**Background**

Power utilities, survey firms and coast guards inspect long stretches of line and shore from places with no runway. They need a fixed-wing surveillance drone that takes off and lands vertically. A small firm will build about 60 a year to order. Each customer adds an instrument of its own, and two people transport and rig the aircraft.

**Goals**

- Span 4 m.
- Payload 8 kg: a steerable camera turret plus up to 5.6 kg of customer equipment in a box of 180 × 140 × 80 mm.
- The turret holds a zoom camera, a thermal camera and a laser ranger. It pans without end and tilts from 20° above level to straight down.
- 45 minutes in the air with the turret alone.
- 28 kg ready to fly with the turret.
- At full payload, every lifting rotor can give 1.5 times its steady hover thrust.

**Constraints**

- Crews charge from the mains with their 44.4 V (12-cell) lithium chargers. No fuel is carried.
- Taken down, no piece is longer than 3 m, to suit the vans in use. Two people rig it with hand keys in 20 minutes.
- Parked on level ground, the turret clears it by at least 50 mm.
- It flies in light rain and in air up to 40 °C.
- Build cost: €30,000 per aircraft, with tooling paid back within the first year's 60.
- The maker has an assembly hall, a lathe, a mill and a test stand. Nearby suppliers offer composite lay-up, casting, plastic moulding and forming, printing in plastic and metal, sheet metal, joinery, extrusion, machining, electronics assembly and finishing.

# The design

Mass sets every load, so I estimate it first: 32 kg with the camera and 38 kg with the full payload. I size for 38 kg, or 373 N. My load cases are steady hover, cruise at 25 m/s, and 3 g in a gust or a landing.

**Hover and cruise with separate rotors**

Tilting rotors would do both jobs, but each would need a hinge and an actuator in the path of 180 N of thrust, and one jam would end the flight. Four fixed lift rotors and a pusher cost 1.1 kg more in pusher stator and magnets. I take those.

The lift rotors could sit on booms under the wings. A front rotor at full thrust would then twist the wing by 180 N × 0.66 m = 119 N m. The wing's root pin stands 130 mm behind the spar, so it would take 920 N in a 3 mm plywood rib. Instead, four carbon arms of 55 × 53 mm plug into the body, and the wings carry only flight loads. The price is drag: 4 × 0.7 m × 0.055 m × 383 Pa × 0.7 is about 41 N of the 94 N I estimate in cruise. Two trip strips along each arm bring the drag coefficient down to that 0.7 from 1.2.

The balance point lies about 33 mm behind the body's seam, so each front rotor carries 110 N and each rear one 77 N. At 6.5 N m a rotor gives 180 N, a margin of 1.64 in front. Hover asks 3.9 N m of a front motor rated at 4.3, and 2.7 of a rear one rated at 3.5. All are direct-drive outrunners. The front stators are 25 mm long and the rear ones 20. Two 6902 bearings carry each shaft, and 180 N is far below their static rating of about 2 kN.

The pusher needs 7.7 N m in cruise against 10.5 rated. Fins on twin booms would have to straddle its 790 mm propeller, so the booms would hang on the removable wings. I turn the propeller round a fixed, hollow spindle instead, and the fins stand on a cone behind it. The spindle plugs into a carbon boom that runs forward to the rear arm frame. A scoop under the tail feeds air through the motor. I expect the stator to run 42 K over the air in cruise.

**Standing on two feet and a tail**

The rear arms start 146 mm higher than the front ones and rise by 5°, so their feet never reach level ground. The aircraft stands on the front feet and a sprung tail leg, 6.3° nose down. The front feet are 38 mm longer than the rear ones, which leaves 60 mm under the camera before the arms bend.

At 3 g a front foot takes 385 N, 0.8 m from the arm's socket. That is 308 N m on a section modulus of 2,249 mm³, or 137 MPa. A 40 mm tube with the same 1 mm wall would see 264 MPa and bend 2.7 times as far, lowering the camera. The leg takes about 350 N. It stresses the 7075 spindle to about 190 MPa at the step behind its nut, and the leg itself to about 260 MPa where its inner core ends.

The wings slide into one 35 × 2.5 mm tube of 7075, bent to the dihedral. At 3 g it carries 500 N m, about 305 MPa at the bolt holes, where the alloy yields near 500. The carbon spar sees 431 N m at the root on 1,093 mm³, or 394 MPa. That is high for a bought tube, so I'll proof-load the first wings to 1.5 × 3 = 4.5 g before any flight, and if they fail, thicken the spar inward and slim the outer spar that plugs into it. The sleeve then sees 1.5 × 305 = 458 MPa, so I'll check it for a lasting bend.

**Skins for sixty aircraft**

Carbon shells would be lighter. But six body shells and four wing skins make 600 laminates a year, each laid up by hand, and I expect the cost aim to rule that out. I form them in ASA over plugs. Forming needs shapes that lift off the plug, so the nose splits at the chine and the rear body at the centre plane. Wing skins of 0.5 mm are too thin alone; polyurethane foam poured into the closed wing supports them.

Frames are routed from phenolic laminate, and from birch plywood where most loads are light. The plywood tail frame is the exception: through the boom, the leg puts about 1 kN on it at 3 g. Its strength has to be worked out before release, or it must be laminate too. Fairings, fins, rails and feet are sintered in PA12. At 60 a year I doubt that an injection mould pays back, and sintering allows hollow, curved shapes. Long pieces are divided to fit the printer. The arm sockets are drawn 6061 tube, welded between laser-cut 5052 gussets and keels. Welding softens the 6061, so the sockets' stress beside the welds at 3 g is still to be calculated before release. Motor parts are turned or milled.

**The small axes**

If the full 383 Pa acts on an aileron of 1.02 × 0.06 m, its hinge needs 0.70 N m. The servo is rated at 1.5 and drives it 1:1 through 30 mm levers; the pushrod carries 23 N. In the propeller's wash, at 575 Pa, the upper rudder needs 0.13 N m and the lower 0.17. Their servos are rated at 1. The lower rudder has a universal joint and 4 mm of end float, so that the bending leg doesn't load its servo.

Pan and tilt each have the same direct drive with two 6804 bearings, rated at 0.5 N m. If the whole 2.4 kg camera hung 10 mm off balance, it would ask 0.24. A slip ring lets the pan turn without end.

**Packs, leads and rigging**

Two 12-cell packs of 22 Ah hold 1.95 kWh. They stand close behind the camera for balance, and the customer's box sits between two cleats near the balance point. Five motors can draw 4 × 100 + 180 = 580 A, so the main switch is a 600 A type feeding copper bus bars. The power board has two fused inlets, and either can feed it.

Stators, magnets, servos, cameras, blades, carbon tubes and bearings are bought, and so are the avionics except the power and sensor boards. Arm leads run inside the tubes to blind-mate connectors, wing leads end in a plug at each root, and tail leads pass through the boom and spindle.

In the shop, frames, trays, welded carriers and avionics go together along two longerons. The nose and side shells follow, then fairings, pusher drive and tail. In the field, each arm takes a clamp screw and a lock screw, and each wing one bolt reached under the deck. With seven cover screws that makes 17. For service, eight screws release the pusher drive, and each aileron servo comes out with its cover.

**Against the brief**

The sleeves, fairings and nose ballast asked for below aren't in the model that follows; they hold up its release, as do the wings' proof load, the strength checks on tail frame and sockets, the sealing and the costing.

- Span: met, 4.0 m.
- Payload of 8 kg: to be tested in flight. The box fits: the bay is 200 mm long and 155 mm wide between its straps, and the 80 mm above the tray are free.
- Turret travel: met, 25° up to 110° down, with endless pan. Looking aft, the chin fairing hides everything above about 20° down.
- 45 minutes: missed. I estimate 27 with the camera alone and 20 fully loaded. Four packs would come near it, but at 46 kg the front rotors' margin falls to 1.35. Cruise drag must fall to 27/45 × 94 = 56 N or less: the arms need streamlined sleeves and the pods fairings. Whether these save the 38 N, nearly all that the arms cost, has to be worked out, with their weight, their drag in hover, the motors' cooling and the shift of the neutral point.
- 28 kg: missed by about 4 kg, to be weighed. This is the price of formed plastic and aluminium. Will the buyer take 32 kg plus the sleeves and fairings? Carbon skins alone can't save the 4 kg, as the ten formed ones weigh only about 3 kg.
- Rotor margin of 1.5: 1.64 by calculation, to be tested on the stand. Sleeves and fairings may cost each front rotor at most 180/1.5 − 110 = 10 N in weight and drag.
- 44.4 V charging: met, with two 12-cell packs of 44.4 V.
- 3 m transport length: met. The body with its fins is 2.54 m, a wing with its spar 1.95 m.
- Rigging in 20 minutes: to be tested.
- Ground clearance: to be tested. It is 60 mm with the arms unloaded, or 57 when the tilt turns the bezel's edge down. I estimate 7 mm of sag per g, so 50 to 53 parked and 36 to 39 in a 3 g landing. That leaves nothing to spare, so the front feet must grow if less than 50 is measured.
- Rain and 40 °C: to be tested. Covers have gaskets, with closed wells under their openings; the pods are open and drain, and the pusher's scoop is open too, so the sensor boards and controllers in them need sealing, which isn't specified yet.
- Cost: not costed. Formed ASA, sintered PA12 and routed sheet serve it, but both the €30,000 and the tooling's payback over the first 60 need a full costing before release.

Two more weak spots remain. Cruise is only 1.2 times the stall speed. With no tailplane, the ailerons also act as elevators, and the balance point may lie as little as 14 mm ahead of the neutral point, so every aircraft is balanced before flight. Either could drop the aircraft on someone. So I set the flight controller to start the lift rotors by itself at 23 m/s, 1.1 times the stall, and to bank no more than 30°, which raises the stall by 7%. First flights, without the customer's box, need nose ballast until the neutral point is measured with the sleeves on and a rear limit set. Raised ailerons must hold that ballast up and cost lift, so their 20° of travel has to be checked against it first. The stall is only calculated so far, and in a 30° bank the 23 m/s leaves under 3% above it. Sleeves, fairings and raised ailerons all raise the stall, so I'll measure it with them on, high over empty ground, and set the rotors' start to 1.1 times that before any other cruise flight.

design.py (build123d, millimetres) builds the pieces and their assembly, and ends with product, the parts list, where each made piece names the folder of its shop programs. Its other words: bodies: what moves as one, the first standing still; joins: how the copies of a body hold; joints: a tree, each at 0 in the pose drawn; loops: pins that close a linkage; cables: drawn only; order: each copy with the way it comes from, and how far; show: about six seconds of the product at work; yearly: how many are made in a year; spec: the ratings, loads, sizes and flows of such a product; drives: what moves each axis; tools: tool points with their payload; balances: it walks, flies, swims or balances. Part 1 of 6:

FILE: design.py
"""VTOL fixed-wing surveillance drone of 4 m span: four lift rotors, a pusher round the tail spindle, and a camera ball.

X runs along the left wing, Y aft, Z up. Airframe heights count from the chine, lengths from the seam behind the hatch.
"""
import math
from bisect import bisect
from collections import namedtuple
from functools import cache
from itertools import accumulate

from build123d import *


CHINE_Z = 592  # the chine above the tail leg's foot
GLUE = 0.15  # bond line
BREAK = 0.4  # lead-in chamfer on turned corners
CLEAR = {2: 2.4, 3: 3.4, 4: 4.5, 5: 5.5}  # clearance holes
CORE = {3: 2.5, 4: 3.3, 5: 4.2}  # tap drills
INSERT_L = {3: 4, 4: 6}  # brass inserts, in holes of d + 1

# Body: y, half width, top, chine, bottom, fullness above and below, lean of the sides, slope of the keel
HULL = [
    (-960, 49, 4, 0, -6, 3.6, 3.6, 0.3, 0.03), (-900, 74, 23, 0, -44, 3.6, 3.6, 0.3, 0.03),
    (-815, 100, 50, 0, -84, 3.3, 3.6, 0.3, 0.03), (-680, 130, 94, 0, -120, 2.9, 4, 0.24, 0.03),
    (-530, 152, 125, 0, -140, 2.7, 4.5, 0.2, 0.03), (-380, 165, 139, 0, -149, 2.7, 4.5, 0.2, 0.03),
    (-200, 174, 142, 0, -155, 2.7, 4.5, 0.2, 0.03), (0, 178, 140, 0, -160, 2.8, 4.5, 0.2, 0.03),
    (120, 177, 139, 0, -164, 2.9, 4.5, 0.2, 0.03), (260, 172, 133, -14, -168, 3, 4.5, 0.2, 0.03),
    (400, 162, 116, -31, -172, 3, 4.3, 0.2, 0.03), (600, 138, 70, -54, -172, 3, 3.8, 0.18, 0.03),
    (800, 101, 6, -78, -167, 2.7, 2.9, 0.1, 0.02), (920, 68, -27, -95, -163, 2, 2, 0, 0),
    (960, 64, -31, -95, -159, 2, 2, 0, 0), (1120, 61, -34, -95, -156, 2, 2, 0, 0),
]
HULL_STEP = 40
SKIN = 1.1
SEAM, WING_SEAM = 0.1, 0.09  # half of the gap between two shells
NOSE_Y, TAIL_Y = -938, 975
HATCH_Z, DECK_Z, GASKET_T, FOAM_T, WASHER_T = 42, 112, 2, 3, 0.8  # the foam is squeezed to the gasket's thickness
HATCH_OPENING = [(80, -772), (110, -660), (132, -520), (146, -370), (153, -200), (157, 60)]
HATCH_SLOTS = [(0, -123, 56, 10), (0, -291, 44, 22)]  # x, y, length across, width: a recess and the finger grip
HATCH_FRONT_Y, HATCH_SIDE = -798, (-12, 56)  # the hatch's screws
HOOKS_Y, HOOK, HOOK_SLIDE = (-510, -250), (10, 5, 4, 4), 16  # width, leg, reach and height of the toe; the hatch slides aft under its flange
# Panel lines, engraved: each is the left half of a pair, as x, y
HATCH_LINES = [[(122, -3), (114, -121), (108, -253), (102, -438), (95, -635), (70, -770)], [(0, -258), (108, -258)], [(0, -350), (105, -350)]]
HATCH_SIDE_LINES = [[(134, -64), (148, -68), (158, -75)], [(138, -18), (150, -22), (160, -28)]]
DECK_PANEL = (110, 84, 72, 14)  # an outline beside each front screw: x, y, length, width
SIDE_LINE, LINE = [(385, 94), (445, 78), (547, 53)], (1.4, 0.25)  # the line that carries on the deck's edge, as y, z; width and depth
SPINE_COVERS, SPINE_COVER_T = [(0, 478, 76, 14), (0, 583, 28, 9)], 1  # x, y, length across, width
SEAM_RAILS = {"keel": (2, 320, 641.5, 890), "spine": (432, 641.5, 940)}  # where each length starts and ends
RAIL_HALF, RAIL_WEB, RAIL_DEPTH = 12, 3, {"keel": 9, "spine": 16}
SPLICE_HALF, SPLICE_FROM, SPLICE_TOP = 28, 116, 37  # the straps across the seam: y, x, z
CHINE_RAILS, CHINE_LAP, CHINE_LEDGE = (NOSE_Y + 10, -628, -328, -SPLICE_HALF), 10, 7  # where each length starts and ends; its lap on each shell and on the chine plate
PORT_AT, PORT_D = (-800, -25), 4  # a static port in each side: y, z
DECK_POSTS = [(98, 92), (62, 300)]
VENT, GNSS, KEY, BUTTON = (0, 258, 74, 28), (0, 338, 52, 26), (-22, 134, 24, 12), (-72, 132, 14, 14)  # x, y, length across, width
DECK_SLOTS = [(0, 26, 44, 10), (-14, 205, 30, 10)]
VENT_Z, MEMBRANE_T, LINER_T, LINER_RIB, EDGE_T, DRAIN_D = 122, 0.3, 1.3, (2.4, 9), 0.5, 10
# A well under each opening in hatch and deck keeps the rain out: the opening, and the height of its floor
WELLS = {"hatch": [(HATCH_SLOTS[0], 135), (HATCH_SLOTS[1], 123)], "front deck": [(DECK_SLOTS[0], 133), (KEY, DECK_Z), (BUTTON, DECK_Z)],
         "rear deck": [(DECK_SLOTS[1], 129), (VENT, VENT_Z), (GNSS, DECK_Z)]}
BALL_OPENING = (-593, 238, 224)  # y, length, width
AIR_OPENING = (-375, 100, 60)
CARRIER_OPENING = (224, 124)
SOCKET_OPENING = (604, -33, 82, 94)  # y, z, length, height
SIDE_VENTS = [(y, -124, length, 10) for y, length in ((78, 44), (170, 76), (252, 40))]  # y, z, length, height
SIDE_SLOT, SIDE_GRILLE = (320, -120, 30, 8), (186, -72, 5, 4, 11, 4)  # y, z, height, width; the first hole's y and z, columns, rows, pitch, diameter
BELLY_SLIT, BELLY_SLIT_W = [(-459, -22), (-492, -80)], 3  # y, z
# Wing shoulder: x, leading edge, trailing edge, growth above and below the root section
SHOULDER = [(105, 3.5, 458, 1.7, 4.2), (135, 4, 432, 1.52, 3.6), (162, 6.5, 405, 1.35, 2.7), (180, 12, 387, 1.22, 1.85),
            (197, 18, 374, 1.13, 1.36), (217, 21.5, 366.5, 1.06, 1.12), (236, 22.7, 363.8, 1.02, 1.04), (252, 23.3, 362.6, 0.99, 0.98)]
SHOULDER_R, SHOULDER_RIB_END, SHOULDER_SPLIT = 2.2, 262, 300  # in two pieces to fit the printer
WING_OPENING = (122, 60, 156, 48)  # y, z, length, height

PLATE_T, FRAME_T, MAIN_T = 2, 3, 4
CAMERA_FRAME_Y, TRAY_FRAME_Y, BATTERY_FRAME_Y, SPAR_FRAME_Y = -455, -368, -122, 112.5  # front faces
ARM_FRAMES_Y, TAIL_FRAME_Y = (530, 640), 884  # the faces that the rear gussets bear on
LEAD_WAY = [(56, -142), (82, -142), (82, -126), (56, -126)]
LONGERON, LONGERON_D = (100, -100), 16  # x, z
KEEL_TUBE, KEEL_TUBE_D, KEEL_TUBE_Y = (30, -131), 20, (-372, 120)  # x, z: two tubes through the front carrier spread its pitching moment over four frames
BOOM, BOOM_Y = (31, 28.1), (637, 951)  # outside and bore; it carries the spindle to the rear arm frame, and the pusher's mount thrusts on its end
TRAY_Z, TRAY_HALF, AVIONICS_Z, AVIONICS_HALF = -114, 86, -16, 112  # undersides
BATTERY, BATTERY_Y, STRAPS_Y, STRAP = (76, 126, 195), -423, (-470, -388), (25, 1.5)  # the packs stand on end close behind the camera, for balance
BATTERY_PAD = (3, 100, 170)  # foam between the packs gives them room to swell
BATTERY_PLUG, PLUG_DEPTH, PLUG_AFT, POLES_X = (44, 20, 30), 12, -6, (-10, 10)  # one plug holds plus and minus
TRAY_FRONT_Y, PAYLOAD_Y, PAYLOAD_STRAPS_Y = -490, 0, (-62, 62)  # the payload rides just ahead of the balance point
PAYLOAD_L, CLEAT, CLEAT_PEGS = 200, (100, 10, 14, 1.6), (80, 6)  # the bay between two cleats; their length, width, height and wall; their pegs' pitch and diameter
BATTERY_BRIDGE = 22  # the chine plate closes behind the packs, near the height of their centre

# Arms
ARM_D, ARM_BORE, SOCKET_D, SOCKET_WALL = 55, 53, 58, 1.4
SOCKET_DEPTH, KEY_D, PLUG_L = 120, 4, 16
SOCKET_SLIT, WELDED_WALL, SOCKET_BORED = (2.5, 34), 1.6, 130  # the front sockets are bored so deep after welding
ARM_CONNECTOR, CONNECTOR_X, HOLDER_T = (14, 32), -11, 2.5  # above the key pin
CLOCK_PIN, CLOCK_IN = (3, 6), 12  # pins set the plug and the pod square to each other; their distance from the tube's ends
CLAMP_L, CLAMP_D, CLAMP_EAR = 36, 62, 37
LOCK_ANGLE, LOCK_R = 55, 34.5  # a screw through clamp, socket and arm; its angle from the ears and its seat
GUSSET_T, GUSSET_R = 2, 2
FRONT_NUTS, REAR_NUTS = [(x, y) for x in (-47, 47) for y in (-8, 8)], [(-36, 0), (36, 0)]  # on each flange
GUSSET_HOLE, CLINCH_HOLE, TAB_L, TABS = 34, 5.4, 16, (-30, 30)
FRONT_KEEL_X, REAR_KEEL_X, LOWER_TABS = 27, 22, (-58, -28)
FRONT_ROOT, FRONT_SWEEP, FRONT_REACH, FRONT_SOCKET = (0, 5, -186), 33.5, 1040, (55, 240)
REAR_ROOT, REAR_PITCH, REAR_SWEEP, REAR_REACH, REAR_SOCKET = (0, 572, -40), 20, 15.2, 1298, (32, 361)
STUB, FRONT_COLLAR_L, REAR_COLLAR_L, SPIGOT = (40, 92), 24, 60, (30, 90)  # distances from the pod's axis
REAR_SLEEVE = [(27.6, 0.2), (28.7, 0.2), (28.7, 32), (28.4, 32), (28.4, 64), (27.6, 64)]  # from the socket's mouth
TRIP, TRIP_ANGLE, TRIP_CLEAR = (4, 0.8), 60, 8  # two ribs along each arm trip the air, and cut its drag coefficient from 1.2 to 0.7: width and height, angle from the wind, room at their ends
FRONT_FLANGE, REAR_FLANGE = (55, 41.5, 26), (48, 27, 17)  # half width, height, height of the nuts' middle
FRONT_WEB, REAR_WEB = (130, -92, -58), (105, 26)
LOWER_GUSSET = [(45, -8), (130, -62), (112, -90), (84, -78)]
# Fairings: place along, two sides, bottom, top, fullness, height of the widest line
FRONT_BOOT = [(-50, -124, 72, -39, 92, 2.7, 46), (40, -124, 72, -39, 92, 2.7, 46), (100, -110, 66, -38, 88, 2.7, 44), (128, -88, 57, -38, 76, 2.7, 36),
              (150, -60, 46, -37, 56, 2.7, 18), (168, -42, 38, -36, 41, 2.5, 5), (186, -34, 33.5, -33.5, 34, 2.1, 0), (203, -32, 32, -32, 32, 2, 0)]
REAR_BOOT = [(70, -72, 100, -72, 58, 2.2, 0), (110, -68, 94, -68, 57, 2.2, 0), (145, -57, 76, -58, 52, 2.2, 0), (172, -47, 56, -46, 45, 2.1, 0),
             (200, -39, 41, -39, 39, 2, 0), (228, -35, 35, -35, 35, 2, 0), (256, -33, 33, -33, 33, 2, 0)]
CHIN = [(-500, -99.5, 99.5, -266, -100, 3.2, -125), (-430, -97, 97, -238, -100, 3.2, -125), (-340, -89, 89, -213, -100, 3.2, -125),
        (-250, -76, 76, -194, -100, 3.2, -125), (-178, -64, 64, -176, -100, 3.2, -125)]
CHIN_WINDOW = [(80, -442), (74, -340), (48, -196)]
FAIRING_WALL, FLANGE_T, CHIN_CLEAR, RANGER_Y, RANGER_D = 1.1, 1.5, 146, -385, 20
BOOT_WALL, BOOT_LIP = 1.2, 6  # the lip is bonded round the socket
MESH_HOLE, MESH_PITCH = 5, 9

# Lift pod: heights from the foot's tip. Turned outlines are (radius, height)
STUB_Z, SPIGOT_Z, FOOT_TOP, CUP_FLOOR, CUP_TOP, DECK_TOP, DECK_UNDER = 156, 64, 110, 113.5, 196, 208, 205.5
TOWER_TOP, STATOR_Z, HUB_Z, BLADE_Z, BLADE_T, HUB_PLATE_T = 280, 218, 322, 328, 12, 5
FOOT = [(5, 6), (18, 6), (27, 94), (25.4, 94), (25.4, FOOT_TOP), (11, FOOT_TOP), (11, 100), (22, 90), (24.2, 88), (16, 10), (5, 10)]
FRONT_DROP = 38  # the front feet are so much longer, as the aircraft stands on them: they keep the ball 60 clear of the ground
FOOT_COLLAR = [(25.5, 94), (27.2, 94), (30, FOOT_TOP), (28.5, FOOT_TOP), (25.5, 99)]
CUP_R, CUP_BORE_R, SEAT_R, SEAT_Z = 57, 55.7, 55.9, 186  # the seat takes the motor mount's skirt
CUP = [(11, FOOT_TOP), (30, FOOT_TOP), (32, 111.5), (49.2, 111.5), (CUP_R, 121), (CUP_R, CUP_TOP), (SEAT_R, CUP_TOP), (SEAT_R, SEAT_Z), (CUP_BORE_R, SEAT_Z), (CUP_BORE_R, 121.8), (48.7, CUP_FLOOR),
       (11, CUP_FLOOR)]
LIFT_SEAT_R, PUSH_SEAT_R = 13.99, 18.49  # the bearings are pressed in with retaining compound, as hot aluminium lets go; the second one of each pair stands 0.3 off its shoulder
MOUNT = [(52, 187), (SEAT_R - 0.05, 187), (SEAT_R - 0.05, CUP_TOP), (CUP_R, CUP_TOP), (CUP_R, 199), (51, 199), (51, DECK_TOP), (21.5, DECK_TOP), (21.5, STATOR_Z),
         (16.98, STATOR_Z), (16.98, 244), (16, 246), (16, TOWER_TOP), (LIFT_SEAT_R, TOWER_TOP), (LIFT_SEAT_R, 272.7), (13, 272.7), (13, 212.5), (LIFT_SEAT_R, 212.5),
         (LIFT_SEAT_R, DECK_UNDER), (49.5, DECK_UNDER), (49.5, 196.5), (52, 196.5)]  # inside
BELL = [(55.1, 207), (57, 207), (57, 212), (55.9, 213), (55.9, 296), (53, 304), (45, 312), (22, 312), (22, HUB_Z), (5, HUB_Z), (5, 319), (18, 319),
        (18, 310.5), (44.7, 310.5), (52, 303.2), (54.8, 295.7), (54.8, 244), (55.1, 244)]
SHAFT = [(0, 197.5), (3.05, 197.5), (3.05, 194.5), (6, 194.5), (6, 206), (7.5, 206), (7.5, TOWER_TOP), (8.8, TOWER_TOP), (8.8, 312.5), (16, 312.5), (16, 319),
         (4.98, 319), (4.98, 330), (0, 330)]
SHAFT_THREAD, SHAFT_RELIEF = (12, 1, 194.5, 204), (10.4, 204, 206)  # diameter, pitch, from, to; diameter, from, to
FOOT_PCD, HUB_PCD, SENSOR_PITCH, SKIRT_SCREW_Z, LAMP_D = 38, 23, 37, 191.5, 8
MOUNT_VENTS, BELL_VENTS = (6, 72, 22), (6, 66, 12)  # count, circle, diameter
CUP_DRAINS = (39, (-100, -50, 0, 50, 100), 11)  # radius, angles, diameter: rain leaves and cooling air enters
FRONT_STACK, REAR_STACK, PUSH_STACK = 25, 20, 50  # the stators' lengths: the front rotors carry more
HUB, HUB_BLOCK, BLADE_PIVOT, PILOT_D = (78, 40, 14), (29, 27), 27, 10  # length, width, corner
PIVOT, PIVOT_SEAT, BLADE_WASHER = (8, 5.2), 2.5, (20, 8.1, 0.5)  # a blade folds on a steel sleeve that is seated in hub and plate
SENSOR_BOARD, BOARD_T, SENSOR_SPACER, SENSOR_PLUG = (46, 24), 1.6, 14, (0, -7)
ESC, ESC_OFFSET, PAD_T = (54, 26, 16), 25, 0.5
ROTOR_ANGLE = 75
# Blades: radius, chord, thickness, twist, offset of the chord's middle
LIFT_BLADE = [(30, 18, 9.4, 0, 0), (48, 19, 8.6, 4, 0), (70, 36, 7, 17, 4), (105, 57, 6, 18, 9), (160, 56, 5, 14, 8), (230, 45, 4, 11, 5), (300, 34, 3, 9, 2), (360, 24, 2, 8, 0)]
PUSH_BLADE = [(52, 22, 8, 0, 0), (72, 22, 9, 3, 0), (102, 38, 9, 24, 1), (145, 68, 9, 24, 2), (200, 74, 7, 18, 2), (265, 61, 5, 14, 1), (335, 43, 4, 11, 0), (395, 24, 2.5, 9, 0)]

# Pusher: heights along its axis from the end of the body
PUSHER_Z, PUSHER_ANGLE, PUSH_STATOR_Z, PUSH_DISC_Z, PUSH_ROOT, PUSH_RING_T = -95, 33, -13, 51, (24, 56, 24, 10), 3
PUSH_FRONT, PUSH_DECK = -34, (-24, -21)
PUSH_MOUNT = [(57.4, PUSH_DECK[0]), (57.4, PUSH_DECK[1]), (21.5, PUSH_DECK[1]), (21.5, PUSH_STATOR_Z), (16.98, PUSH_STATOR_Z), (16.98, 39), (12.5, 39), (12.5, PUSH_DECK[0])]
MOUNT_PCD, MOUNT_LUG, MOUNT_PIN = 104, (47.5, 9, 7), (5, 40, -17)  # six screws hold it on lugs of the cowl: their inner radius, width and height; a pin through the spindle: diameter, length, height
PUSH_CONNECTOR, PUSH_CONNECTOR_X, PHASE_HOLE = (36, 14), 38, 11  # on the front of the mount
PUSH_BELL = [(55.1, -17), (56.5, -17), (56.5, PUSH_DISC_Z), (21, PUSH_DISC_Z), (21, 88), (PUSH_SEAT_R, 88), (PUSH_SEAT_R, 80.7), (17.5, 80.7), (17.5, 53), (PUSH_SEAT_R, 53),
             (PUSH_SEAT_R, 46), (54.6, 46), (54.6, 38), (55.1, 38)]
SPINDLE = [(11, -105), (14, -105), (14, PUSH_DECK[0]), (12.49, PUSH_DECK[0]), (12.49, 108), (10.98, 108), (10.98, 170), (9, 170), (9, -34), (11, -38)]
SPINDLE_THREAD, SPINDLE_SCREWS_Z = (25, 1.5, 93, 108), (124, 150)
COWL = [(60.5, PUSH_FRONT), (62.25, PUSH_FRONT), (62.25, 0), (63.5, 0), (63.5, 20), (62.6, 21), (62.6, 23), (63.5, 24), (63, 45), (61.4, 45), (61.4, 6), (60.5, 2),
        (60.5, -14.8), (57.6, -14.8), (57.6, -16), (60.5, -16), (60.5, -22.5), (57.6, -22.5), (57.6, PUSH_DECK[0]), (54, PUSH_DECK[0]), (54, -25.5), (60.5, -25.5)]  # inside
COWL_VENTS, SPINNER_VENTS, VENT_W = ((-24, -8, 8, 24), ((12, 12), (34, 14))), ((-12, 0, 12), ((85, 26),)), 3  # angles, then height and length of each row
COWL_SCREWS, COWL_BOSS = (8, -7), (57.6, 62.25, 9)  # count and height of the screws that hold the drive; inner and outer radius and width of their bosses
SPINNER = [(61.2, 47), (62.8, 47), (62, 80), (59.6, 108), (58, 108), (60.4, 80)]
PUSH_BOLTS, SPINNER_PCD, PUSH_VENTS, RING_VENTS = (31, 48), 100, (4, 68, 24), (4, 70, 20)
INDEX_PCD, INDEX_SENSOR, INDEX_SEAT = 104, (12, 6, 2.8), (60.5, 44)  # they park the blades as an X
INDEX_DUCT, DUCT_WALL = (58.6, 61, 5), 0.9  # it keeps the sensor's lead from the bell: inner and outer radius, width
# A scoop under the tail feeds the pusher's motor with air. Its controller stands in it, on a sink whose fins lie in the open stream
SCOOP = [(790, -42, 42, -192, -100, 6, -150), (880, -42, 42, -192, -100, 6, -150), (915, -40, 40, -184, -100, 4.5, -148), (940, -32, 32, -170, -100, 3.2, -142), (958, -22, 22, -156, -100, 2.6, -136)]
SCOOP_WINDOW, AIR_WAY = [(33, 780), (35, 900), (31, 924), (22, 939)], (892, 936, -157)  # in its flange; in the skin behind the tail frame: from y, to y, up to z
PUSH_ESC, SINK_AT, SINK, SINK_FINS, SINK_SCREWS = (60, 30, 20), (0, 845, -192.5), (58, 76, 2), (7, 6.4, 1.2, 14), (49, 64)  # the fins' count, pitch, thickness and height
SCOOP_LEADS, SCOOP_LEADS_Y, SCOOP_LEADS_WAY = ((25, 8.5), (16, 4)), 812, (0, 0.7, -0.7)  # x and diameter of their holes in each side shell; the spare one drains it

# Tail
CONE = [(1086, -59, 59, -154, -36, 2, -95), (1150, -55, 55, -152, -38, 2, -95), (1230, -45, 45, -146, -43, 2.1, -95), (1300, -32, 32, -134, -51, 2.1, -95),
        (1340, -20, 20, -121, -67, 2.1, -97), (1362, -8, 8, -110, -88, 2, -99)]
CONE_SCREWS = [*((TAIL_Y + z, PUSHER_Z) for z in SPINDLE_SCREWS_Z), (1112, -56), (1225, -66), (1236, -128), (1318, -96)]  # y, z
Fin = namedtuple("Fin", "y z down sweep height cap root tip root_t tip_t spar_d spar_ahead spar_in float")
UPPER_FIN = Fin(1302, -34, False, 48.5, 150, 33, 182, 106, 22, 16, 10, 70, 42, 0)  # hinge at the root; chords ahead of the hinge
LOWER_FIN = Fin(1195, -156, True, 23.3, 284, 52, 97, 62, 25, 22, 15.8, 36, 48, 4)  # its rudder floats by so much more, as the leg bends
LEG_L, LEG_BORE, LEG_CORE = 506, 12, 120  # the lower fin's spar runs on as a spring leg, so that the pusher turns 67 clear of the ground
LEG_FOOT = (14, 10.5, 30, 1.5, 15.3)  # radius of its ball, radius and length of its neck, the ball's centre beyond the spar's end, its bore
KNUCKLE, KNUCKLE_BOSS, KNUCKLE_PIN = (26, 28, 39), (21, 54, 16), (5, 4)  # width, height, length; the boss's thickness, reach and bore; the pin's diameter and place
RUDDER_R, RUDDER_CHORD, RUDDER_GAP, RUDDER_PIN, FIN_WALL = 6, 45, 2.6, 5, 1.1
FIN_TURN, YOKE_TURN = Rot(7.5, 0, 0), Rot(45, 0, 0)  # these pieces lie aslant in the printer
TAIL_SERVO_DEPTH = 40
COUPLER_D, COUPLER_L, COUPLER_BORE = 11, (14, 23), 9  # the upper one is plain, the lower one a universal joint; the shaft's depth in them
RUDDER_SHAFT_L, SHAFT_FLAT, SHAFT_SWING, PIN_LAND = 60, (2, 10), 7, 6  # the flat's distance from the axis and length; the bore in which the lower shaft and pin may tilt, beyond the pin's land
CAP_LINE = (1, 0.3)  # the hinge line runs on through the upper cap: width, depth

# Wing: lengths along the span from the root, y as on the body
WING_ROOT, DIHEDRAL, PANEL, ROOT_GAP = (245, 0, 61), 2.65, 1678, 0.5
ROOT_CHORD, TIP_CHORD, ROOT_LE, TIP_LE = 340, 270, 23, -27
THICKNESS, CAMBER, WING_SKIN, FLAP_WALL = 0.14, 0.014, 0.5, 0.6
WING_LINE = (8, 2, 0.15)  # a seam line formed in the upper skin: its place among the section's points, radius and depth
FLAP, FLAP_HALF, EDGE_HALF, LAND, AILERON_FROM = 60, 9, 1, 14, 660
SPAR, SPAR_D, SPAR_BORE, SPAR_SPAN, OUTER_SPAR = (95, 3.5), 29.8, 26, (-175, 770), (670, 1665)
RIBS, SERVO_S, PIN_Y, PLUG_Y, PLUG = (ROOT_GAP, 380, 750, 1056, 1176, 1662), 1120, 225, 160, (22, 10)
WING_WAY, WAY_D, ROOT_POCKET = (PLUG_Y, 2), 9, 30  # the cables' way through ribs and foam, in line with the root plug's hole; the room behind the plug
POUR_HOLE, AIR_HOLE = (36, 4, 22), (128, 2, 16)  # for the foam: the first counts from the leading edge
HORN_PLUG, HORN_FOOT, HORN_BUSH = (12, 14, 44), (36, 10, 50, 1.2), (3.5, 2.05)  # width, from y, to y, and the foot's thickness; outside and bore of the clevis pin's bush
SERVO_AHEAD, LEVER, LINK_X = 60, 30, 15
SERVO_OPENING, COVER_PROUD = (-3, -10, 78, 66), 0.4  # its middle from the servo's shaft, length, width
SERVO_LEDGE, SERVO_LIP = (2.5, 8.5), (1.6, 6.5)  # the frame under the cover's ends and sides; width and height of its lip
SLEEVE_D, SLEEVE_WALL, SLEEVE_BEND, SADDLE_X, SADDLE, WING_BOLT = 35, 2.5, 600, 108, (14, 23), -185
SPAR_PLUG = [(8, -20), (14.9, -20), (14.9, 0), (12.9, 0), (12.9, 25), (11, 25), (11, 2), (8, -1)]
WING_PIN = [(0, -24), (1.5, -24), (3.97, -18), (3.97, 0), (9, 0), (9, 2), (0, 2)]
# Wing tip: span, rise at the rear, leading edge, trailing edge, share of the tip section's thickness, bluntness
TIP = [(0, 0, -27, 243, 1, 0), (15, 4, -27, 250, 1.03, 0.3), (31, 13, -26, 265, 1.16, 0.75), (47, 19, -23, 274, 1.2, 1), (62, 20, -12, 272, 1.02, 1),
       (73, 18, 18, 256, 0.68, 1), (78, 16, 72, 222, 0.28, 1)]
TIP_WALL, TIP_WAY = 1.2, (1, -0.05, 0)  # the spigot follows the wing's mean sweep
TIP_SPIGOT, STROBE, LENS_LINE = 11, (20, 3), ((0.1, 34), (30, 40), (95, 150))

# Camera: lengths from the ball's centre
BALL_AT, BALL_R, BALL_HALF, BALL_WALL, BALL_SPLIT, WINDOW_Y = (0, -600, -195), 122, 80, 1.3, -60, -108
YOKE_TOP, BRIDGE_HALF, CHEEK_X, DRIVE_L, DRIVE_PCD, FLANGE_PCD = 130, 25, 82.5, 50, 75, 33
HOUSING = [(15.995, 7), (19, 7), (19, 21), (32, 21), (32, 47), (42, 47), (42, DRIVE_L), (30.5, DRIVE_L), (30.5, 40), (30, 40), (30, 26), (28, 26), (28, 24),
           (15.995, 24), (15.995, 17), (14.5, 17), (14.5, 14), (15.995, 14)]
DRIVE_SHAFT_L, IDLER_SHAFT_L, SHAFT_PILOT = 48, 16, (17, 1.5)
BEZEL = [(44.1, 100), (51.9, 100), (51.9, 108), (56.5, 108), (55.5, 112), (52, 112), (41, 104.5), (41, 103), (44.1, 103)]
SIDE_CAP = [(0, 4.5), (36, 4.5), (34, 0), (46.5, 0), (45, 3), (40, 6), (0, 6)]
DAMPER_SQUARE, DAMPER_L, BENCH_Y, BENCH_SCREWS = 100, 12, 5, (66, 44)
BEAM, BEAMS_Y = (250, 20), (-638, -560)  # length, height; rear faces
OPTICS = {"zoom": (-18, 0, 46, 58, 44), "thermal": (24, 14, 30, 30, 28), "ranger": (22, -20, 24, 24, 20)}  # x, z, width, height, lens
PROCESSOR, PROCESSOR_Y, PROCESSOR_PITCH, THERMAL_PANE = (76, 20, 50), 108, 39, 25
HEAT_CAP = [(0, PROCESSOR_Y), (46, PROCESSOR_Y), (46, 112.5), (22, 119.5), (0, 119.5)]  # it cools the processor through the ball's rear
CAP_BASE, CAP_SLOT, CAP_SLOTS, CAP_THREAD, CAP_DRILL = 2, 5, [6.5 * k for k in range(-6, 7) if abs(k) != 3], 6.5, 9

# Avionics: places on the plate
POWER_BOARD, POWER_Y, POWER_SPACER = (170, 84), 300, 6
POWER_HOLES, POWER_INLETS, POWER_PLUGS = [(x, y) for x in (-80, 0, 80) for y in (-37, 37)], [(-68, -37), (62, -37)], [(28 * k - 66, 33) for k in range(5)]
CAMERA_OUTLET, XT30_PITCH = (65, 26), 5
BUS_AT, BUS_BAR, BUS_GAP, BUS_PITCH = (76, 178), (12, 104, 5), 32, 14
BUS_THREADS, LUG = (4, 4, 5, 5, 5, 4, 4), {4: (9, 1, 6, 14), 5: (12, 2.5, 9.5, 22)}  # for each screw size: palm, its thickness, barrel, reach
CHINE_UNITS = {"Airspeed sensor": (0, -672, 24, 18, 10), "Camera controller": (0, -511, 64, 40, 14), "Data radio": (0, -728, 82, 52, 18), "Compass": (0, -900, 22, 22, 8)}
UNITS = {"Flight controller": (-6, 172, 52, 92, 20), "Main switch": (-76, 172, 56, 72, 22), "Control receiver": (0, 372, 44, 26, 12)}
AVIONICS_BEAM = (70, 14, 32, 90)  # x; depth at the ends and in the middle; length of the taper


# ---------------------------------------------------------------- shapes and places
def sin(angle):
    return math.sin(math.radians(angle))


def cos(angle):
    return math.cos(math.radians(angle))


def tan(angle):
    return math.tan(math.radians(angle))


def block(x=(-500, 500), y=(-1100, 1700), z=(-600, 600)):
    return Solid.make_box(x[1] - x[0], y[1] - y[0], z[1] - z[0], Plane((x[0], y[0], z[0])))


def rod(a, b, d):
    a, b = Vector(a), Vector(b)
    return Solid.make_cylinder(d / 2, (b - a).length, Plane(a, z_dir=b - a))


def outline(points, radius=0):
    """A flat face on XY through points, its corners rounded."""
    with BuildSketch() as sketch:
        with BuildLine():
            Polyline(*points, close=True)
        make_face()
        if radius:
            fillet(sketch.vertices(), radius)
    return sketch.face()


def both_sides(points):
    return [*points, *((-x, y) for x, y in reversed(points))]


def broken(points):
    """A turned outline with a lead-in on each square outside corner."""
    out = []
    for a, p, b in zip(points[-1:] + points, points, points[1:] + points[:1]):
        u, v = Vector(a) - Vector(p), Vector(b) - Vector(p)
        if p[0] > 0 and abs(u.dot(v)) < 1e-6 and v.cross(u).Z > 0 and min(u.length, v.length) > 0.8:
            size = BREAK if min(u.length, v.length) > 1.6 else BREAK / 2
            out += [tuple(Vector(p) + w.normalized() * size)[:2] for w in (u, v)]
        else:
            out.append(p)
    return out


def profile(points, lead_in=True):
    """The half section of a round piece about Z."""
    return Face(Wire.make_polygon([(r, 0, z) for r, z in (broken(points) if lead_in else points)]))


def tube_outline(outer, bore, length):
    return [(bore / 2, 0), (outer / 2, 0), (outer / 2, length), (bore / 2, length)]


def circle_of(count, pcd, start=0):
    return [(pcd / 2 * cos(start + 360 * k / count), pcd / 2 * sin(start + 360 * k / count)) for k in range(count)]


def corners(length, width):
    return [(i * length / 2, j * width / 2) for i in (1, -1) for j in (1, -1)]


def between(rows, x):
    """The row at x, on curves that pass through the given rows and never overshoot them."""
    rates = [[(v - u) / (b[0] - a[0]) for u, v in zip(a, b)] for a, b in zip(rows, rows[1:])]
    slopes = [rates[0], *([2 * p * q / (p + q) if p * q > 0 else 0 for p, q in zip(a, b)] for a, b in zip(rates, rates[1:])), rates[-1]]
    k = min(max(bisect([r[0] for r in rows], x) - 1, 0), len(rows) - 2)
    h = rows[k + 1][0] - rows[k][0]
    t = (x - rows[k][0]) / h
    return [(1 + 2 * t) * (1 - t) ** 2 * a + t * (1 - t) ** 2 * h * p + t * t * (3 - 2 * t) * b + t * t * (t - 1) * h * q
            for a, b, p, q in zip(rows[k], rows[k + 1], slopes[k], slopes[k + 1])]


def evenly(fine, count):
    """Points at even steps along a finely divided curve."""
    run = [0, *accumulate((b - a).length for a, b in zip(fine, fine[1:]))]
    spots = [(bisect(run, s := run[-1] * k / count) - 1, s) for k in range(1, count)]
    return [fine[0], *(fine[i] + (fine[i + 1] - fine[i]) * ((s - run[i]) / (run[i + 1] - run[i])) for i, s in spots), fine[-1]]


def quadrant(power, steps=120):
    """A quarter of a full ellipse, from (1, 0) to (0, 1)."""
    return [(abs(cos(90 * k / steps)) ** (2 / power) * (k < steps), sin(90 * k / steps) ** (2 / power)) for k in range(steps + 1)]


def curve(points, start=None, end=None):
    ends = [Vector(start).normalized() * (points[1] - points[0]).length, Vector(end).normalized() * (points[-1] - points[-2]).length] if start else None
    return Edge.make_spline(points, ends, parameters=list(range(len(points))), scale=False)


def inset(points, beyond, ways, square_to, wall):
    """Points of a section, moved inward in their plane so far that the wall is even. beyond: the same points a step further on."""
    out = []
    for p, q, way in zip(points, beyond, ways):
        flat = way.cross(square_to).normalized()
        out.append(p + flat * (wall / abs(flat.dot(way.cross(q - p).normalized()))))
    return out


def sculpt(rows, wall=0.0, start=0.0, end=0.0, at=Plane.XY, count=12):
    """A smooth solid along X through fairing rows; with wall, the room inside it, which stops start and end short of its ends."""
    x0, x1, wires = rows[0][0] + start, rows[-1][0] - end, []
    for k in range(count):
        x = x0 + (x1 - x0) * k / (count - 1)
        row, next_row = between(rows, x), between(rows, x + 1)
        y0, y1, z0, z1 = (row[i] + wall * math.hypot(1, next_row[i] - row[i]) * (1 if i % 2 else -1) for i in range(1, 5))
        power, mid = row[5:]
        arcs = []
        for high in (z1 - mid, z0 - mid):
            half = [*quadrant(power), *((-c, s) for c, s in quadrant(power)[-2::-1])]
            arcs.append(curve(evenly([Vector(x, (y0 + y1) / 2 + (y1 - y0) / 2 * c, mid + high * s) for c, s in half], 10), (0, 0, high), (0, 0, -high)))
        wires.append(at * Wire(arcs))
    return Solid.make_loft(wires)


def cut_of(solid, plane):
    """The section of a solid, laid flat on XY."""
    face = (solid & Face.make_rect(5000, 5000, plane)).faces()[0]
    face = plane.to_local_coords(face)
    return face if face.normal_at().Z > 0 else -face


def twin(at):
    """The place across the centre plane, for a mirrored or symmetrical piece."""
    p = Plane(at)
    return Plane((-p.origin.X, p.origin.Y, p.origin.Z), (p.x_dir.X, -p.x_dir.Y, -p.x_dir.Z), (-p.z_dir.X, p.z_dir.Y, p.z_dir.Z)).location


def pair(at, turn=Location()):
    """Left and right. turn: what lays a piece that is symmetrical in another plane over its own mirror image."""
    return [at, twin(at) * turn]


def turn_over(thickness):
    return Pos(0, 0, thickness) * Rot(0, 180, 0)


def mirror_of(piece, about=Plane.YZ):
    with BuildPart() as part:
        add(piece.mirror(about))
    return part.part


def spot(at, x=0, y=0, z=0):
    return [round(v, 3) for v in (at * Pos(x, y, z)).position]


def way(at, x=0, y=0, z=0):
    return [round(v, 5) for v in ((at * Pos(x, y, z)).position - at.position).normalized()]


HERE, ALONG_X, ALONG_Y, FLIP, HALF_TURN = Location(), Rot(0, 90, 0), Rot(-90, 0, 0), Rot(180, 0, 0), Rot(0, 0, 180)
LENGTHWISE = Plane((0, 0, 0), x_dir=(0, 1, 0), z_dir=(0, 0, 1))
AIR = Pos(0, 0, CHINE_Z)


# ---------------------------------------------------------------- bought parts
@cache
def make_cap_screw(d, length):
    """ISO 4762"""
    head, key = {3: (5.5, 2.5), 4: (7, 3), 5: (8.5, 4)}[d]
    with BuildPart() as part:
        revolve(profile([(0, -length), (d / 2, -length), (d / 2, 0), (head / 2, 0), (head / 2, d), (0, d)], False), Axis.Z)
        with BuildSketch(Plane.XY.offset(d)):
            RegularPolygon(key / 2, 6, major_radius=False)
        extrude(amount=-0.55 * d, mode=Mode.SUBTRACT)
    return part.part


@cache
def make_button_screw(d, length):
    """ISO 7380"""
    head, high, key = {3: (5.7, 1.65, 2), 4: (7.6, 2.2, 2.5), 5: (9.5, 2.75, 3)}[d]
    with BuildPart() as part:
        with BuildSketch(Plane.XZ):
            with BuildLine():
                Polyline((0.42 * d, high), (0, high), (0, -length), (d / 2, -length), (d / 2, 0), (head / 2, 0), (head / 2, 0.15 * high))
                RadiusArc((head / 2, 0.15 * high), (0.42 * d, high), -0.6 * head)
            make_face()
        revolve(axis=Axis.Z)
        with BuildSketch(Plane.XY.offset(high)):
            RegularPolygon(key / 2, 6, major_radius=False)
        extrude(amount=-0.6 * high, mode=Mode.SUBTRACT)
    return part.part


@cache
def make_flat_screw(d, length):
    """ISO 10642"""
    with BuildPart() as part:
        revolve(profile([(0, -length), (d / 2, -length), (d / 2, -0.62 * d), (1.12 * d, 0), (0, 0)], False), Axis.Z)
        with BuildSketch():
            RegularPolygon(0.31 * d, 6, major_radius=False)
        extrude(amount=-0.44 * d, mode=Mode.SUBTRACT)
    return part.part


@cache
def make_tapping_screw():
    with BuildPart() as part:
        revolve(profile([(0, -9.5), (0.3, -9.5), (1.45, -7.2), (1.45, 0), (2.75, 0), (2.75, 1.4), (1.8, 2.4), (0, 2.4)], False), Axis.Z)
    return part.part


@cache
def make_ring(outer, bore, length, start=0):
    """Tubes, spacers, shims, pins and discs, along Z."""
    with BuildPart() as part:
        with BuildSketch(Plane.XY.offset(start)):
            Circle(outer / 2)
            if bore:
                Circle(bore / 2, mode=Mode.SUBTRACT)
        extrude(amount=length)
    return part.part


def make_insert(d):
    return make_ring(d + 1, d, INSERT_L[d], -INSERT_L[d])


@cache
def make_clinch_nut():
    with BuildPart() as part:
        revolve(profile([(2, -0.9), (2.7, -0.9), (2.7, 0), (3.95, 0), (3.95, 2), (2, 2)], False), Axis.Z)
    return part.part


@cache
def make_nut(d, flats, high):
    with BuildPart() as part:
        with BuildSketch():
            RegularPolygon(flats / 2, 6, major_radius=False)
            Circle(d / 2, mode=Mode.SUBTRACT)
        extrude(amount=high)
    return part.part


@cache
def make_slotted_nut(d, outer, high):
    with BuildPart() as part:
        with BuildSketch():
            Circle(outer / 2)
            Circle(d / 2, mode=Mode.SUBTRACT)
            with PolarLocations(outer / 2, 4):
                Rectangle(4, 4, mode=Mode.SUBTRACT)
        extrude(amount=high)
    return part.part


@cache
def make_bush(outer, bore, length):
    """A ring with broken edges."""
    with BuildPart() as part:
        revolve(profile(tube_outline(outer, bore, length)), Axis.Z)
    return part.part


def make_bearing(bore, outer, width, inner):
    split = round(bore + 0.32 * (outer - bore), 1)
    return make_bush(split, bore, width) if inner else make_bush(outer, split + 0.1, width)


@cache
def make_case(length, width, high, corner=3):
    """A boxed unit, standing on XY."""
    with BuildPart() as part:
        with BuildSketch():
            RectangleRounded(length, width, min(corner, 0.499 * min(length, width)))
        extrude(amount=high)
        chamfer(part.edges().group_by(Axis.Z)[-1], min(0.8, high / 4))
    return part.part


@cache
def make_stator(outer, bore, stack, coils, slots, inside):
    """A wound core from z = 0, its teeth outward or inward; coils: the radii between which the windings stand out at both ends, and how far."""
    r0, r1, proud = coils
    with BuildPart() as part:
        add(make_bush(outer, bore, stack))
        with BuildSketch(Plane.XY.offset(-proud)):
            with PolarLocations((r0 + r1) / 2, slots):
                Rectangle(r1 - r0, 5.2 * r0 / slots)
        extrude(amount=stack + 2 * proud)
        with BuildSketch():
            with PolarLocations((bore if inside else outer) / 2, slots, 180 / slots):
                Rectangle(3, 1.5)
        extrude(amount=stack, mode=Mode.SUBTRACT)
    return part.part


@cache
def make_motor_stator(stack):
    """Air passes through the open slots between its coils."""
    with BuildPart() as part:
        add(make_stator(100, 34, stack, (31, 46, 4), 24, False))
        with BuildSketch():
            with PolarLocations(0, 24, 7.5):
                Polygon((32, -0.6), (46, -1.8), (46, -0.75), (50, -0.75), (50, 0.75), (46, 0.75), (46, 1.8), (32, 0.6), align=None)
        extrude(amount=stack, mode=Mode.SUBTRACT)
    return part.part


@cache
def make_magnet_ring(stack):
    with BuildPart() as part:
        add(make_bush(110.1, 101.2, stack + 2))
        with BuildSketch():
            with PolarLocations(50.6, 28):
                Rectangle(4, 1.6)
        extrude(amount=stack + 2, mode=Mode.SUBTRACT)
    return part.part


def make_camera_stator():
    return make_stator(59.96, 37, 10, (20, 27, 1.5), 12, True)


@cache
def make_camera_rotor():
    with BuildPart() as part:
        revolve(profile([(10.02, 0), (11.8, 0), (11.8, 2), (18, 2), (18, 12), (11.8, 12), (11.8, 13), (10.02, 13)], False), Axis.Z)
    return part.part


@cache
def make_slip_ring():
    with BuildPart() as part:
        revolve(profile([(0, -12), (6.2, -12), (6.2, 0), (12, 0), (12, 2.5), (0, 2.5)], False), Axis.Z)
    return part.part


@cache
def make_damper():
    with BuildPart() as part:
        revolve(profile([(0, 5), (2, 5), (2, 0), (7.5, 0), (7.5, 2), (6, DAMPER_L / 2), (7.5, DAMPER_L - 2), (7.5, DAMPER_L), (2, DAMPER_L),
                         (2, DAMPER_L - 5), (0, DAMPER_L - 5)], False), Axis.Z)
    return part.part


@cache
def make_bumper():
    """Its bore drains the foot."""
    with BuildPart() as part:
        revolve(profile([(0, 0), (17.6, 0), (18, 6), (5, 6), (5, 10), (0, 10)], False), Axis.Z)
        fillet(part.edges().sort_by(Axis.Z)[0], 4.5)
        Hole(2)
    return part.part


@cache
def make_grommet():
    """Its flange lies on z = 0."""
    r = GUSSET_HOLE / 2
    with BuildPart() as part:
        revolve(profile([(r - 2, -2.5), (r - 0.05, -2.5), (r - 0.05, 0), (r + 2, 0), (r + 2, 1.5), (r - 2, 1.5)], False), Axis.Z)
    return part.part


@cache
def make_battery_pad():
    with BuildPart() as part:
        Box(*BATTERY_PAD)
    return part.part


def battery_plug_outline():
    """Two corners are cut off, so that it goes in one way round only."""
    x, y = BATTERY_PLUG[0] / 2, BATTERY_PLUG[1] / 2
    return outline([(x, -y), (x, y), (6 - x, y), (-x, y - 6), (-x, 6 - y), (6 - x, -y)], 1.5)


@cache
def make_battery_plug():
    with BuildPart() as part:
        extrude(battery_plug_outline(), BATTERY_PLUG[2], (0, 0, 1))
    return part.part


@cache
def make_battery():
    """With its socket in the top."""
    with BuildPart() as part:
        add(make_case(*BATTERY, 4))
        extrude(Pos(0, PLUG_AFT, BATTERY[2]) * battery_plug_outline(), PLUG_DEPTH, (0, 0, -1), mode=Mode.SUBTRACT)
    return part.part


@cache
def make_lamp():
    with BuildPart() as part:
        revolve(profile([(0, -10), (LAMP_D / 2, -10), (LAMP_D / 2, 0), (6, 0), (6, 1), (3, 2.2), (0, 2.5)], False), Axis.Z)
    return part.part


@cache
def make_static_port():
    """Its flat head is bonded on the skin."""
    with BuildPart() as part:
        revolve(profile([(0.75, -10), (PORT_D / 2, -10), (PORT_D / 2, 0.05), (5, 0.05), (5, 0.5), (0.75, 0.5)], False), Axis.Z)
    return part.part


@cache
def make_window():
    """Glass is blind to heat: the thermal camera has a pane of its own in it."""
    with BuildPart() as part:
        revolve(profile(tube_outline(88, 0, 3)), Axis.Z)
        with Locations(OPTICS["thermal"][:2]):
            Hole(THERMAL_PANE / 2 + 0.05)
    return part.part


@cache
def make_leg_foot():
    """Z runs down the leg, whose end is z = 0."""
    ball_r, neck_r, neck, beyond, bore = LEG_FOOT
    with BuildPart() as part:
        with Locations((0, 0, beyond)):
            Sphere(ball_r)
        add(rod((0, 0, -neck), (0, 0, 0), 2 * neck_r))
        add(rod((0, 0, -neck), (0, 0, 0), bore), mode=Mode.SUBTRACT)
    return part.part


@cache
def make_rangefinder():
    with BuildPart() as part:
        revolve(profile([(0, 1.5), (7, 1.5), (7, 0), (RANGER_D / 2, 0), (RANGER_D / 2, 34), (0, 34)], False), Axis.Z)
    return part.part


@cache
def make_cable_lug(d):
    """Its barrel points along X."""
    palm, thick, barrel, reach = LUG[d]
    with BuildPart() as part:
        with BuildSketch():
            Circle(palm / 2)
            with Locations((palm / 4 + 3, 0)):
                Rectangle(palm / 2 + 6, barrel - 1)
            Circle(d / 2 + 0.15, mode=Mode.SUBTRACT)
        extrude(amount=thick)
        add(rod((palm / 2 + 3.5, 0, barrel / 2 + 0.1), (reach, 0, barrel / 2 + 0.1), barrel))
    return part.part


@cache
def make_connector(size, socket, play=0.2):
    """Half of a connector that mates along Z."""
    with BuildPart() as part:
        with BuildSketch():
            RectangleRounded(*size, 3)
        extrude(amount=-16 if socket else 14)
        with BuildSketch():
            RectangleRounded(size[0] - 4 + play * socket, size[1] - 4 + play * socket, 1)
        extrude(amount=-8, mode=Mode.SUBTRACT if socket else Mode.ADD)
    return part.part


Servo = namedtuple("Servo", "width back front below above lug holes")
WING_SERVO, TAIL_SERVO = Servo(20, 10, 30, 27, 10, 7, (10, 48)), Servo(15, 8, 27, 24, 6, 5, None)


@cache
def make_servo_case(servo):
    """The output stands on Z; the lugs' underside is z = 0."""
    middle = (servo.back - servo.front) / 2
    with BuildPart() as part:
        with Locations((0, middle, -servo.below)):
            add(make_case(servo.width, servo.back + servo.front, servo.below + servo.above, 1.5))
        with BuildSketch():
            with Locations((0, middle)):
                RectangleRounded(servo.width - 2, servo.back + servo.front + 2 * servo.lug, 2)
                if servo.holes:
                    with Locations(corners(*servo.holes)):
                        Circle(1.7, mode=Mode.SUBTRACT)
        extrude(amount=2.5)
        add(rod((0, 0, servo.above - 8), (0, 0, servo.above), 6), mode=Mode.SUBTRACT)
    return part.part

@cache
def make_servo_output():
    """A 25-tooth spline; z = 0 is the top of the case."""
    with BuildPart() as part:
        revolve(profile([(0, -7.9), (2.95, -7.9), (2.95, 4.5), (1.5, 4.5), (1.5, -2), (0, -2)], False), Axis.Z)
    return part.part


@cache
def make_servo_arm():
    with BuildPart() as part:
        Cylinder(5, 5, align=(Align.CENTER, Align.CENTER, Align.MIN))
        with BuildSketch(Plane.XY.offset(3.5)):
            SlotCenterPoint((LEVER / 2, 0), (LEVER, 0), 7)
        extrude(amount=2)
        add([rod((0, 0, 0), (0, 0, 4), 5.9), rod((0, 0, 0), (0, 0, 6), CLEAR[3]), rod((LEVER, 0, 0), (LEVER, 0, 6), 2.05)], mode=Mode.SUBTRACT)
    return part.part


@cache
def make_coupler(length):
    """From a servo's spline to a round shaft; its set screw lies on X."""
    screw_z, floor = length - COUPLER_BORE / 2, length - COUPLER_BORE
    with BuildPart() as part:
        add(make_bush(COUPLER_D, RUDDER_PIN + 0.04, length))
        add([rod((0, 0, 0), (0, 0, 4), 5.9), rod((0, 0, screw_z), (COUPLER_D, 0, screw_z), 3)], mode=Mode.SUBTRACT)
        if length == COUPLER_L[1]:
            add(make_ring(COUPLER_D + 1, 8, 5, floor - 7), mode=Mode.SUBTRACT)
    return part.part


@cache
def make_clevis():
    """The pin lies on X, the thread along Z."""
    with BuildPart() as part:
        add(block((-3, 3), (-2.5, 2.5), (-3, 11)))
        add(rod((0, 0, 11), (0, 0, 21), 5))
        add([block((-1.15, 1.15), (-3, 3), (-3, 9)), rod((-3, 0, 0), (3, 0, 0), 2), rod((0, 0, 11), (0, 0, 21), 3)], mode=Mode.SUBTRACT)
    return part.part


def blade(rows, root_r, hand):
    """A twisted blade along X, its root's hole at the origin; hand 1 leads with +Y."""
    shape = [(0.5, 0), (0.42, 0.36), (0.15, 0.56), (-0.2, 0.42), (-0.5, 0), (-0.2, -0.3), (0.15, -0.44), (0.42, -0.28)]
    wires = []
    for k in range(14):
        r, chord, thick, twist, back = between(rows, rows[0][0] + (rows[-1][0] - rows[0][0]) * (k / 13) ** 1.4)
        points = [Vector(r - root_r, hand * ((u * chord - back) * cos(twist) - v * thick * sin(twist)), (u * chord - back) * sin(twist) + v * thick * cos(twist)) for u, v in shape]
        wires.append(Wire([Edge.make_spline(points, periodic=True, parameters=list(range(9)))]))
    return Solid.make_loft(wires)


@cache
def make_lift_blade(hand):
    with BuildPart() as part:
        Cylinder(11.5, BLADE_T - 2 * BLADE_WASHER[2])
        add(blade(LIFT_BLADE, BLADE_PIVOT, hand))
        Cylinder(PIVOT[0] / 2 + 0.025, BLADE_T, mode=Mode.SUBTRACT)
    return part.part


@cache
def make_pusher_blade():
    """It pulls along its +Z, which is fitted to face forward."""
    r0, r1, wide, thick = PUSH_ROOT
    with BuildPart() as part:
        add(block((r0, r1), (-wide / 2, wide / 2), (-thick / 2, thick / 2)))
        add(blade(PUSH_BLADE, 0, 1))
        add([rod((r, 0, -thick), (r, 0, thick), 4.2) for r in PUSH_BOLTS], mode=Mode.SUBTRACT)
    return part.part


def optic_screws(name):
    return [(0, s * (OPTICS[name][3] / 2 - 6)) for s in (1, -1)]


@cache
def make_optic(name):
    """A camera module that looks along Z, screwed on by its back."""
    _, _, wide, high, lens = OPTICS[name]
    with BuildPart() as part:
        add(make_case(wide, high, 70))
        add(rod((0, 0, 69), (0, 0, 102), lens))
        with Locations((0, 0, 102 + lens - 3)):
            Sphere(lens, mode=Mode.SUBTRACT)
        add([rod((x, y, 0), (x, y, 6), 3) for x, y in optic_screws(name)], mode=Mode.SUBTRACT)
    return part.part


@cache
def make_processor():
    wide, thick, high = PROCESSOR
    with BuildPart() as part:
        add(make_case(wide, high, thick))
        add([rod((x, y, 0), (x, y, thick), CLEAR[3]) for x, y in circle_of(2, PROCESSOR_PITCH)], mode=Mode.SUBTRACT)
    return part.part


@cache
def make_strap(load):
    """Round the tray and a load of this height."""
    wide, high, thick = 2 * BATTERY[0] + BATTERY_PAD[0] + 0.3, load + PLATE_T, STRAP[1]
    with BuildPart() as part:
        with BuildSketch(Plane.XZ):
            with Locations((0, high / 2)):
                RectangleRounded(wide + 2 * thick, high + 2 * thick, thick)
                Rectangle(wide, high, mode=Mode.SUBTRACT)
        extrude(amount=STRAP[0] / 2, both=True)
    return part.part


# ---------------------------------------------------------------- body shells
def hull_quarter(y, up):
    """Points from the chine to the centre line, and the curve's direction at both ends."""
    _, half, top, chine, bottom, n_up, n_low, lean, keel = between(HULL, y)
    high, power, sign = (top - chine, n_up, 1) if up else (chine - bottom, n_low, -1)
    if up:
        lean, keel = min(lean, 0.1), keel * min(max((y - 380) / 120, 0), 1)
    fine = [Vector(x := (half - lean * high * s) * c, y, chine + sign * (high - keel * x) * s) for c, s in quadrant(power)]
    return evenly(fine, 8), Vector(-lean, 0, sign), Vector(-1, 0, sign * keel)


@cache
def hull(wall=0.0):
    """The whole body; with wall, what lies that far inside its skin."""
    wires = []
    for y in range(HULL[0][0], HULL[-1][0] + 1, HULL_STEP):
        arcs = []
        for up in (True, False):
            points, start, end = hull_quarter(y, up)
            sign = 1 if up else -1
            ways = [Vector(0, 0, 1), *((b - a) * sign for a, b in zip(points, points[2:])), Vector(-sign, 0, 0)]
            points = inset(points, hull_quarter(y + 1, up)[0], ways, Vector(0, 1, 0), wall)
            if not up:
                points[0] = arcs[0].position_at(0)
            arcs.append(curve(points, start, end))
        wires.append(Wire(arcs + [a.mirror(Plane.YZ) for a in arcs]))
    return Solid.make_loft(wires)


def bond():
    return hull(SKIN + GLUE)


def snug():
    """For level plates, which meet the leaning skin with one edge only."""
    return hull(SKIN + GLUE / 3)


@cache
def on_skin(start, along, shape=hull):
    """The place where a line from inside meets the skin, Z pointing out and X downhill."""
    hits = [h for face in shape().faces() for h in face.find_intersection_points(Axis(start, along))]
    point, normal = max(hits, key=lambda h: h[0].dot(Vector(along)))
    normal = normal if normal.dot(Vector(along)) > 0 else -normal
    return Plane(point, x_dir=normal * normal.Z - Vector(0, 0, 1), z_dir=normal).location


def hatch_screws():
    return [on_skin((0, HATCH_FRONT_Y, 0), (0, 0, 1)), *pair(on_skin((0, *HATCH_SIDE), (1, 0, 0)))]


def deck_screws():
    return [at for x, y in DECK_POSTS for at in pair(on_skin((x, y, 50), (0, 0, 1)))]


def static_ports():
    return pair(on_skin((0, *PORT_AT), (1, 0, 0)))


def cowl_screws():
    count, z = COWL_SCREWS
    return [on_skin((0, TAIL_Y + z, PUSHER_Z), (x, 0, -y)) for x, y in circle_of(count, 2, 180 / count - 90)]


def skin_hole(at):
    return rod(spot(at, z=-4), spot(at, z=2), CLEAR[3])


def slots_of(rows, play=0.0):
    """Round-ended openings, as faces on XY."""
    with BuildSketch() as sketch:
        for x, y, length, width in rows:
            with Locations((x, y)):
                if length == width:
                    Circle(width / 2 + play)
                else:
                    SlotOverall(length + 2 * play, width + 2 * play)
    return sketch.sketch


def belly_openings():
    with BuildSketch() as sketch:
        for y, length, width in (BALL_OPENING, AIR_OPENING):
            with Locations((0, y)):
                SlotOverall(length, width, rotation=90)
        RectangleRounded(CARRIER_OPENING[0], 2 * CARRIER_OPENING[1], 20)
    return sketch.sketch


def flange_edge(y):
    """How far the hatch's opening reaches from the centre plane."""
    (x0, y0), (x1, y1) = next((a, b) for a, b in zip(HATCH_OPENING, HATCH_OPENING[1:]) if b[1] > y)
    return x0 + (x1 - x0) * (y - y0) / (y1 - y0)


def hook_notches(play=0.0):
    """Where the hatch's hooks drop through flange and gasket."""
    with BuildSketch() as sketch:
        for y in HOOKS_Y:
            reach = flange_edge(y) + HOOK[2] + 1 + play
            with Locations((0, y - HOOK_SLIDE)):
                RectangleRounded(2 * reach, HOOK[0] + 9, 4.2)
    return sketch.sketch


def hatch_opening():
    with BuildSketch() as sketch:
        add([outline(both_sides(HATCH_OPENING), 30), hook_notches()])
    return sketch.face()


def panel_line(points):
    """A line through points on XY, as a narrow face."""
    line = Spline(*points) if len(points) > 2 else Line(*points)
    return Face(Wire([line]).offset_2d(LINE[0] / 2))


def hatch_lines():
    return [[(-x, y) for x, y in HATCH_LINES[0]], HATCH_LINES[0], *([(-x, y), (x, y)] for _, (x, y) in HATCH_LINES[1:]),
            *([(s * x, y) for x, y in points] for points in HATCH_SIDE_LINES for s in (1, -1))]
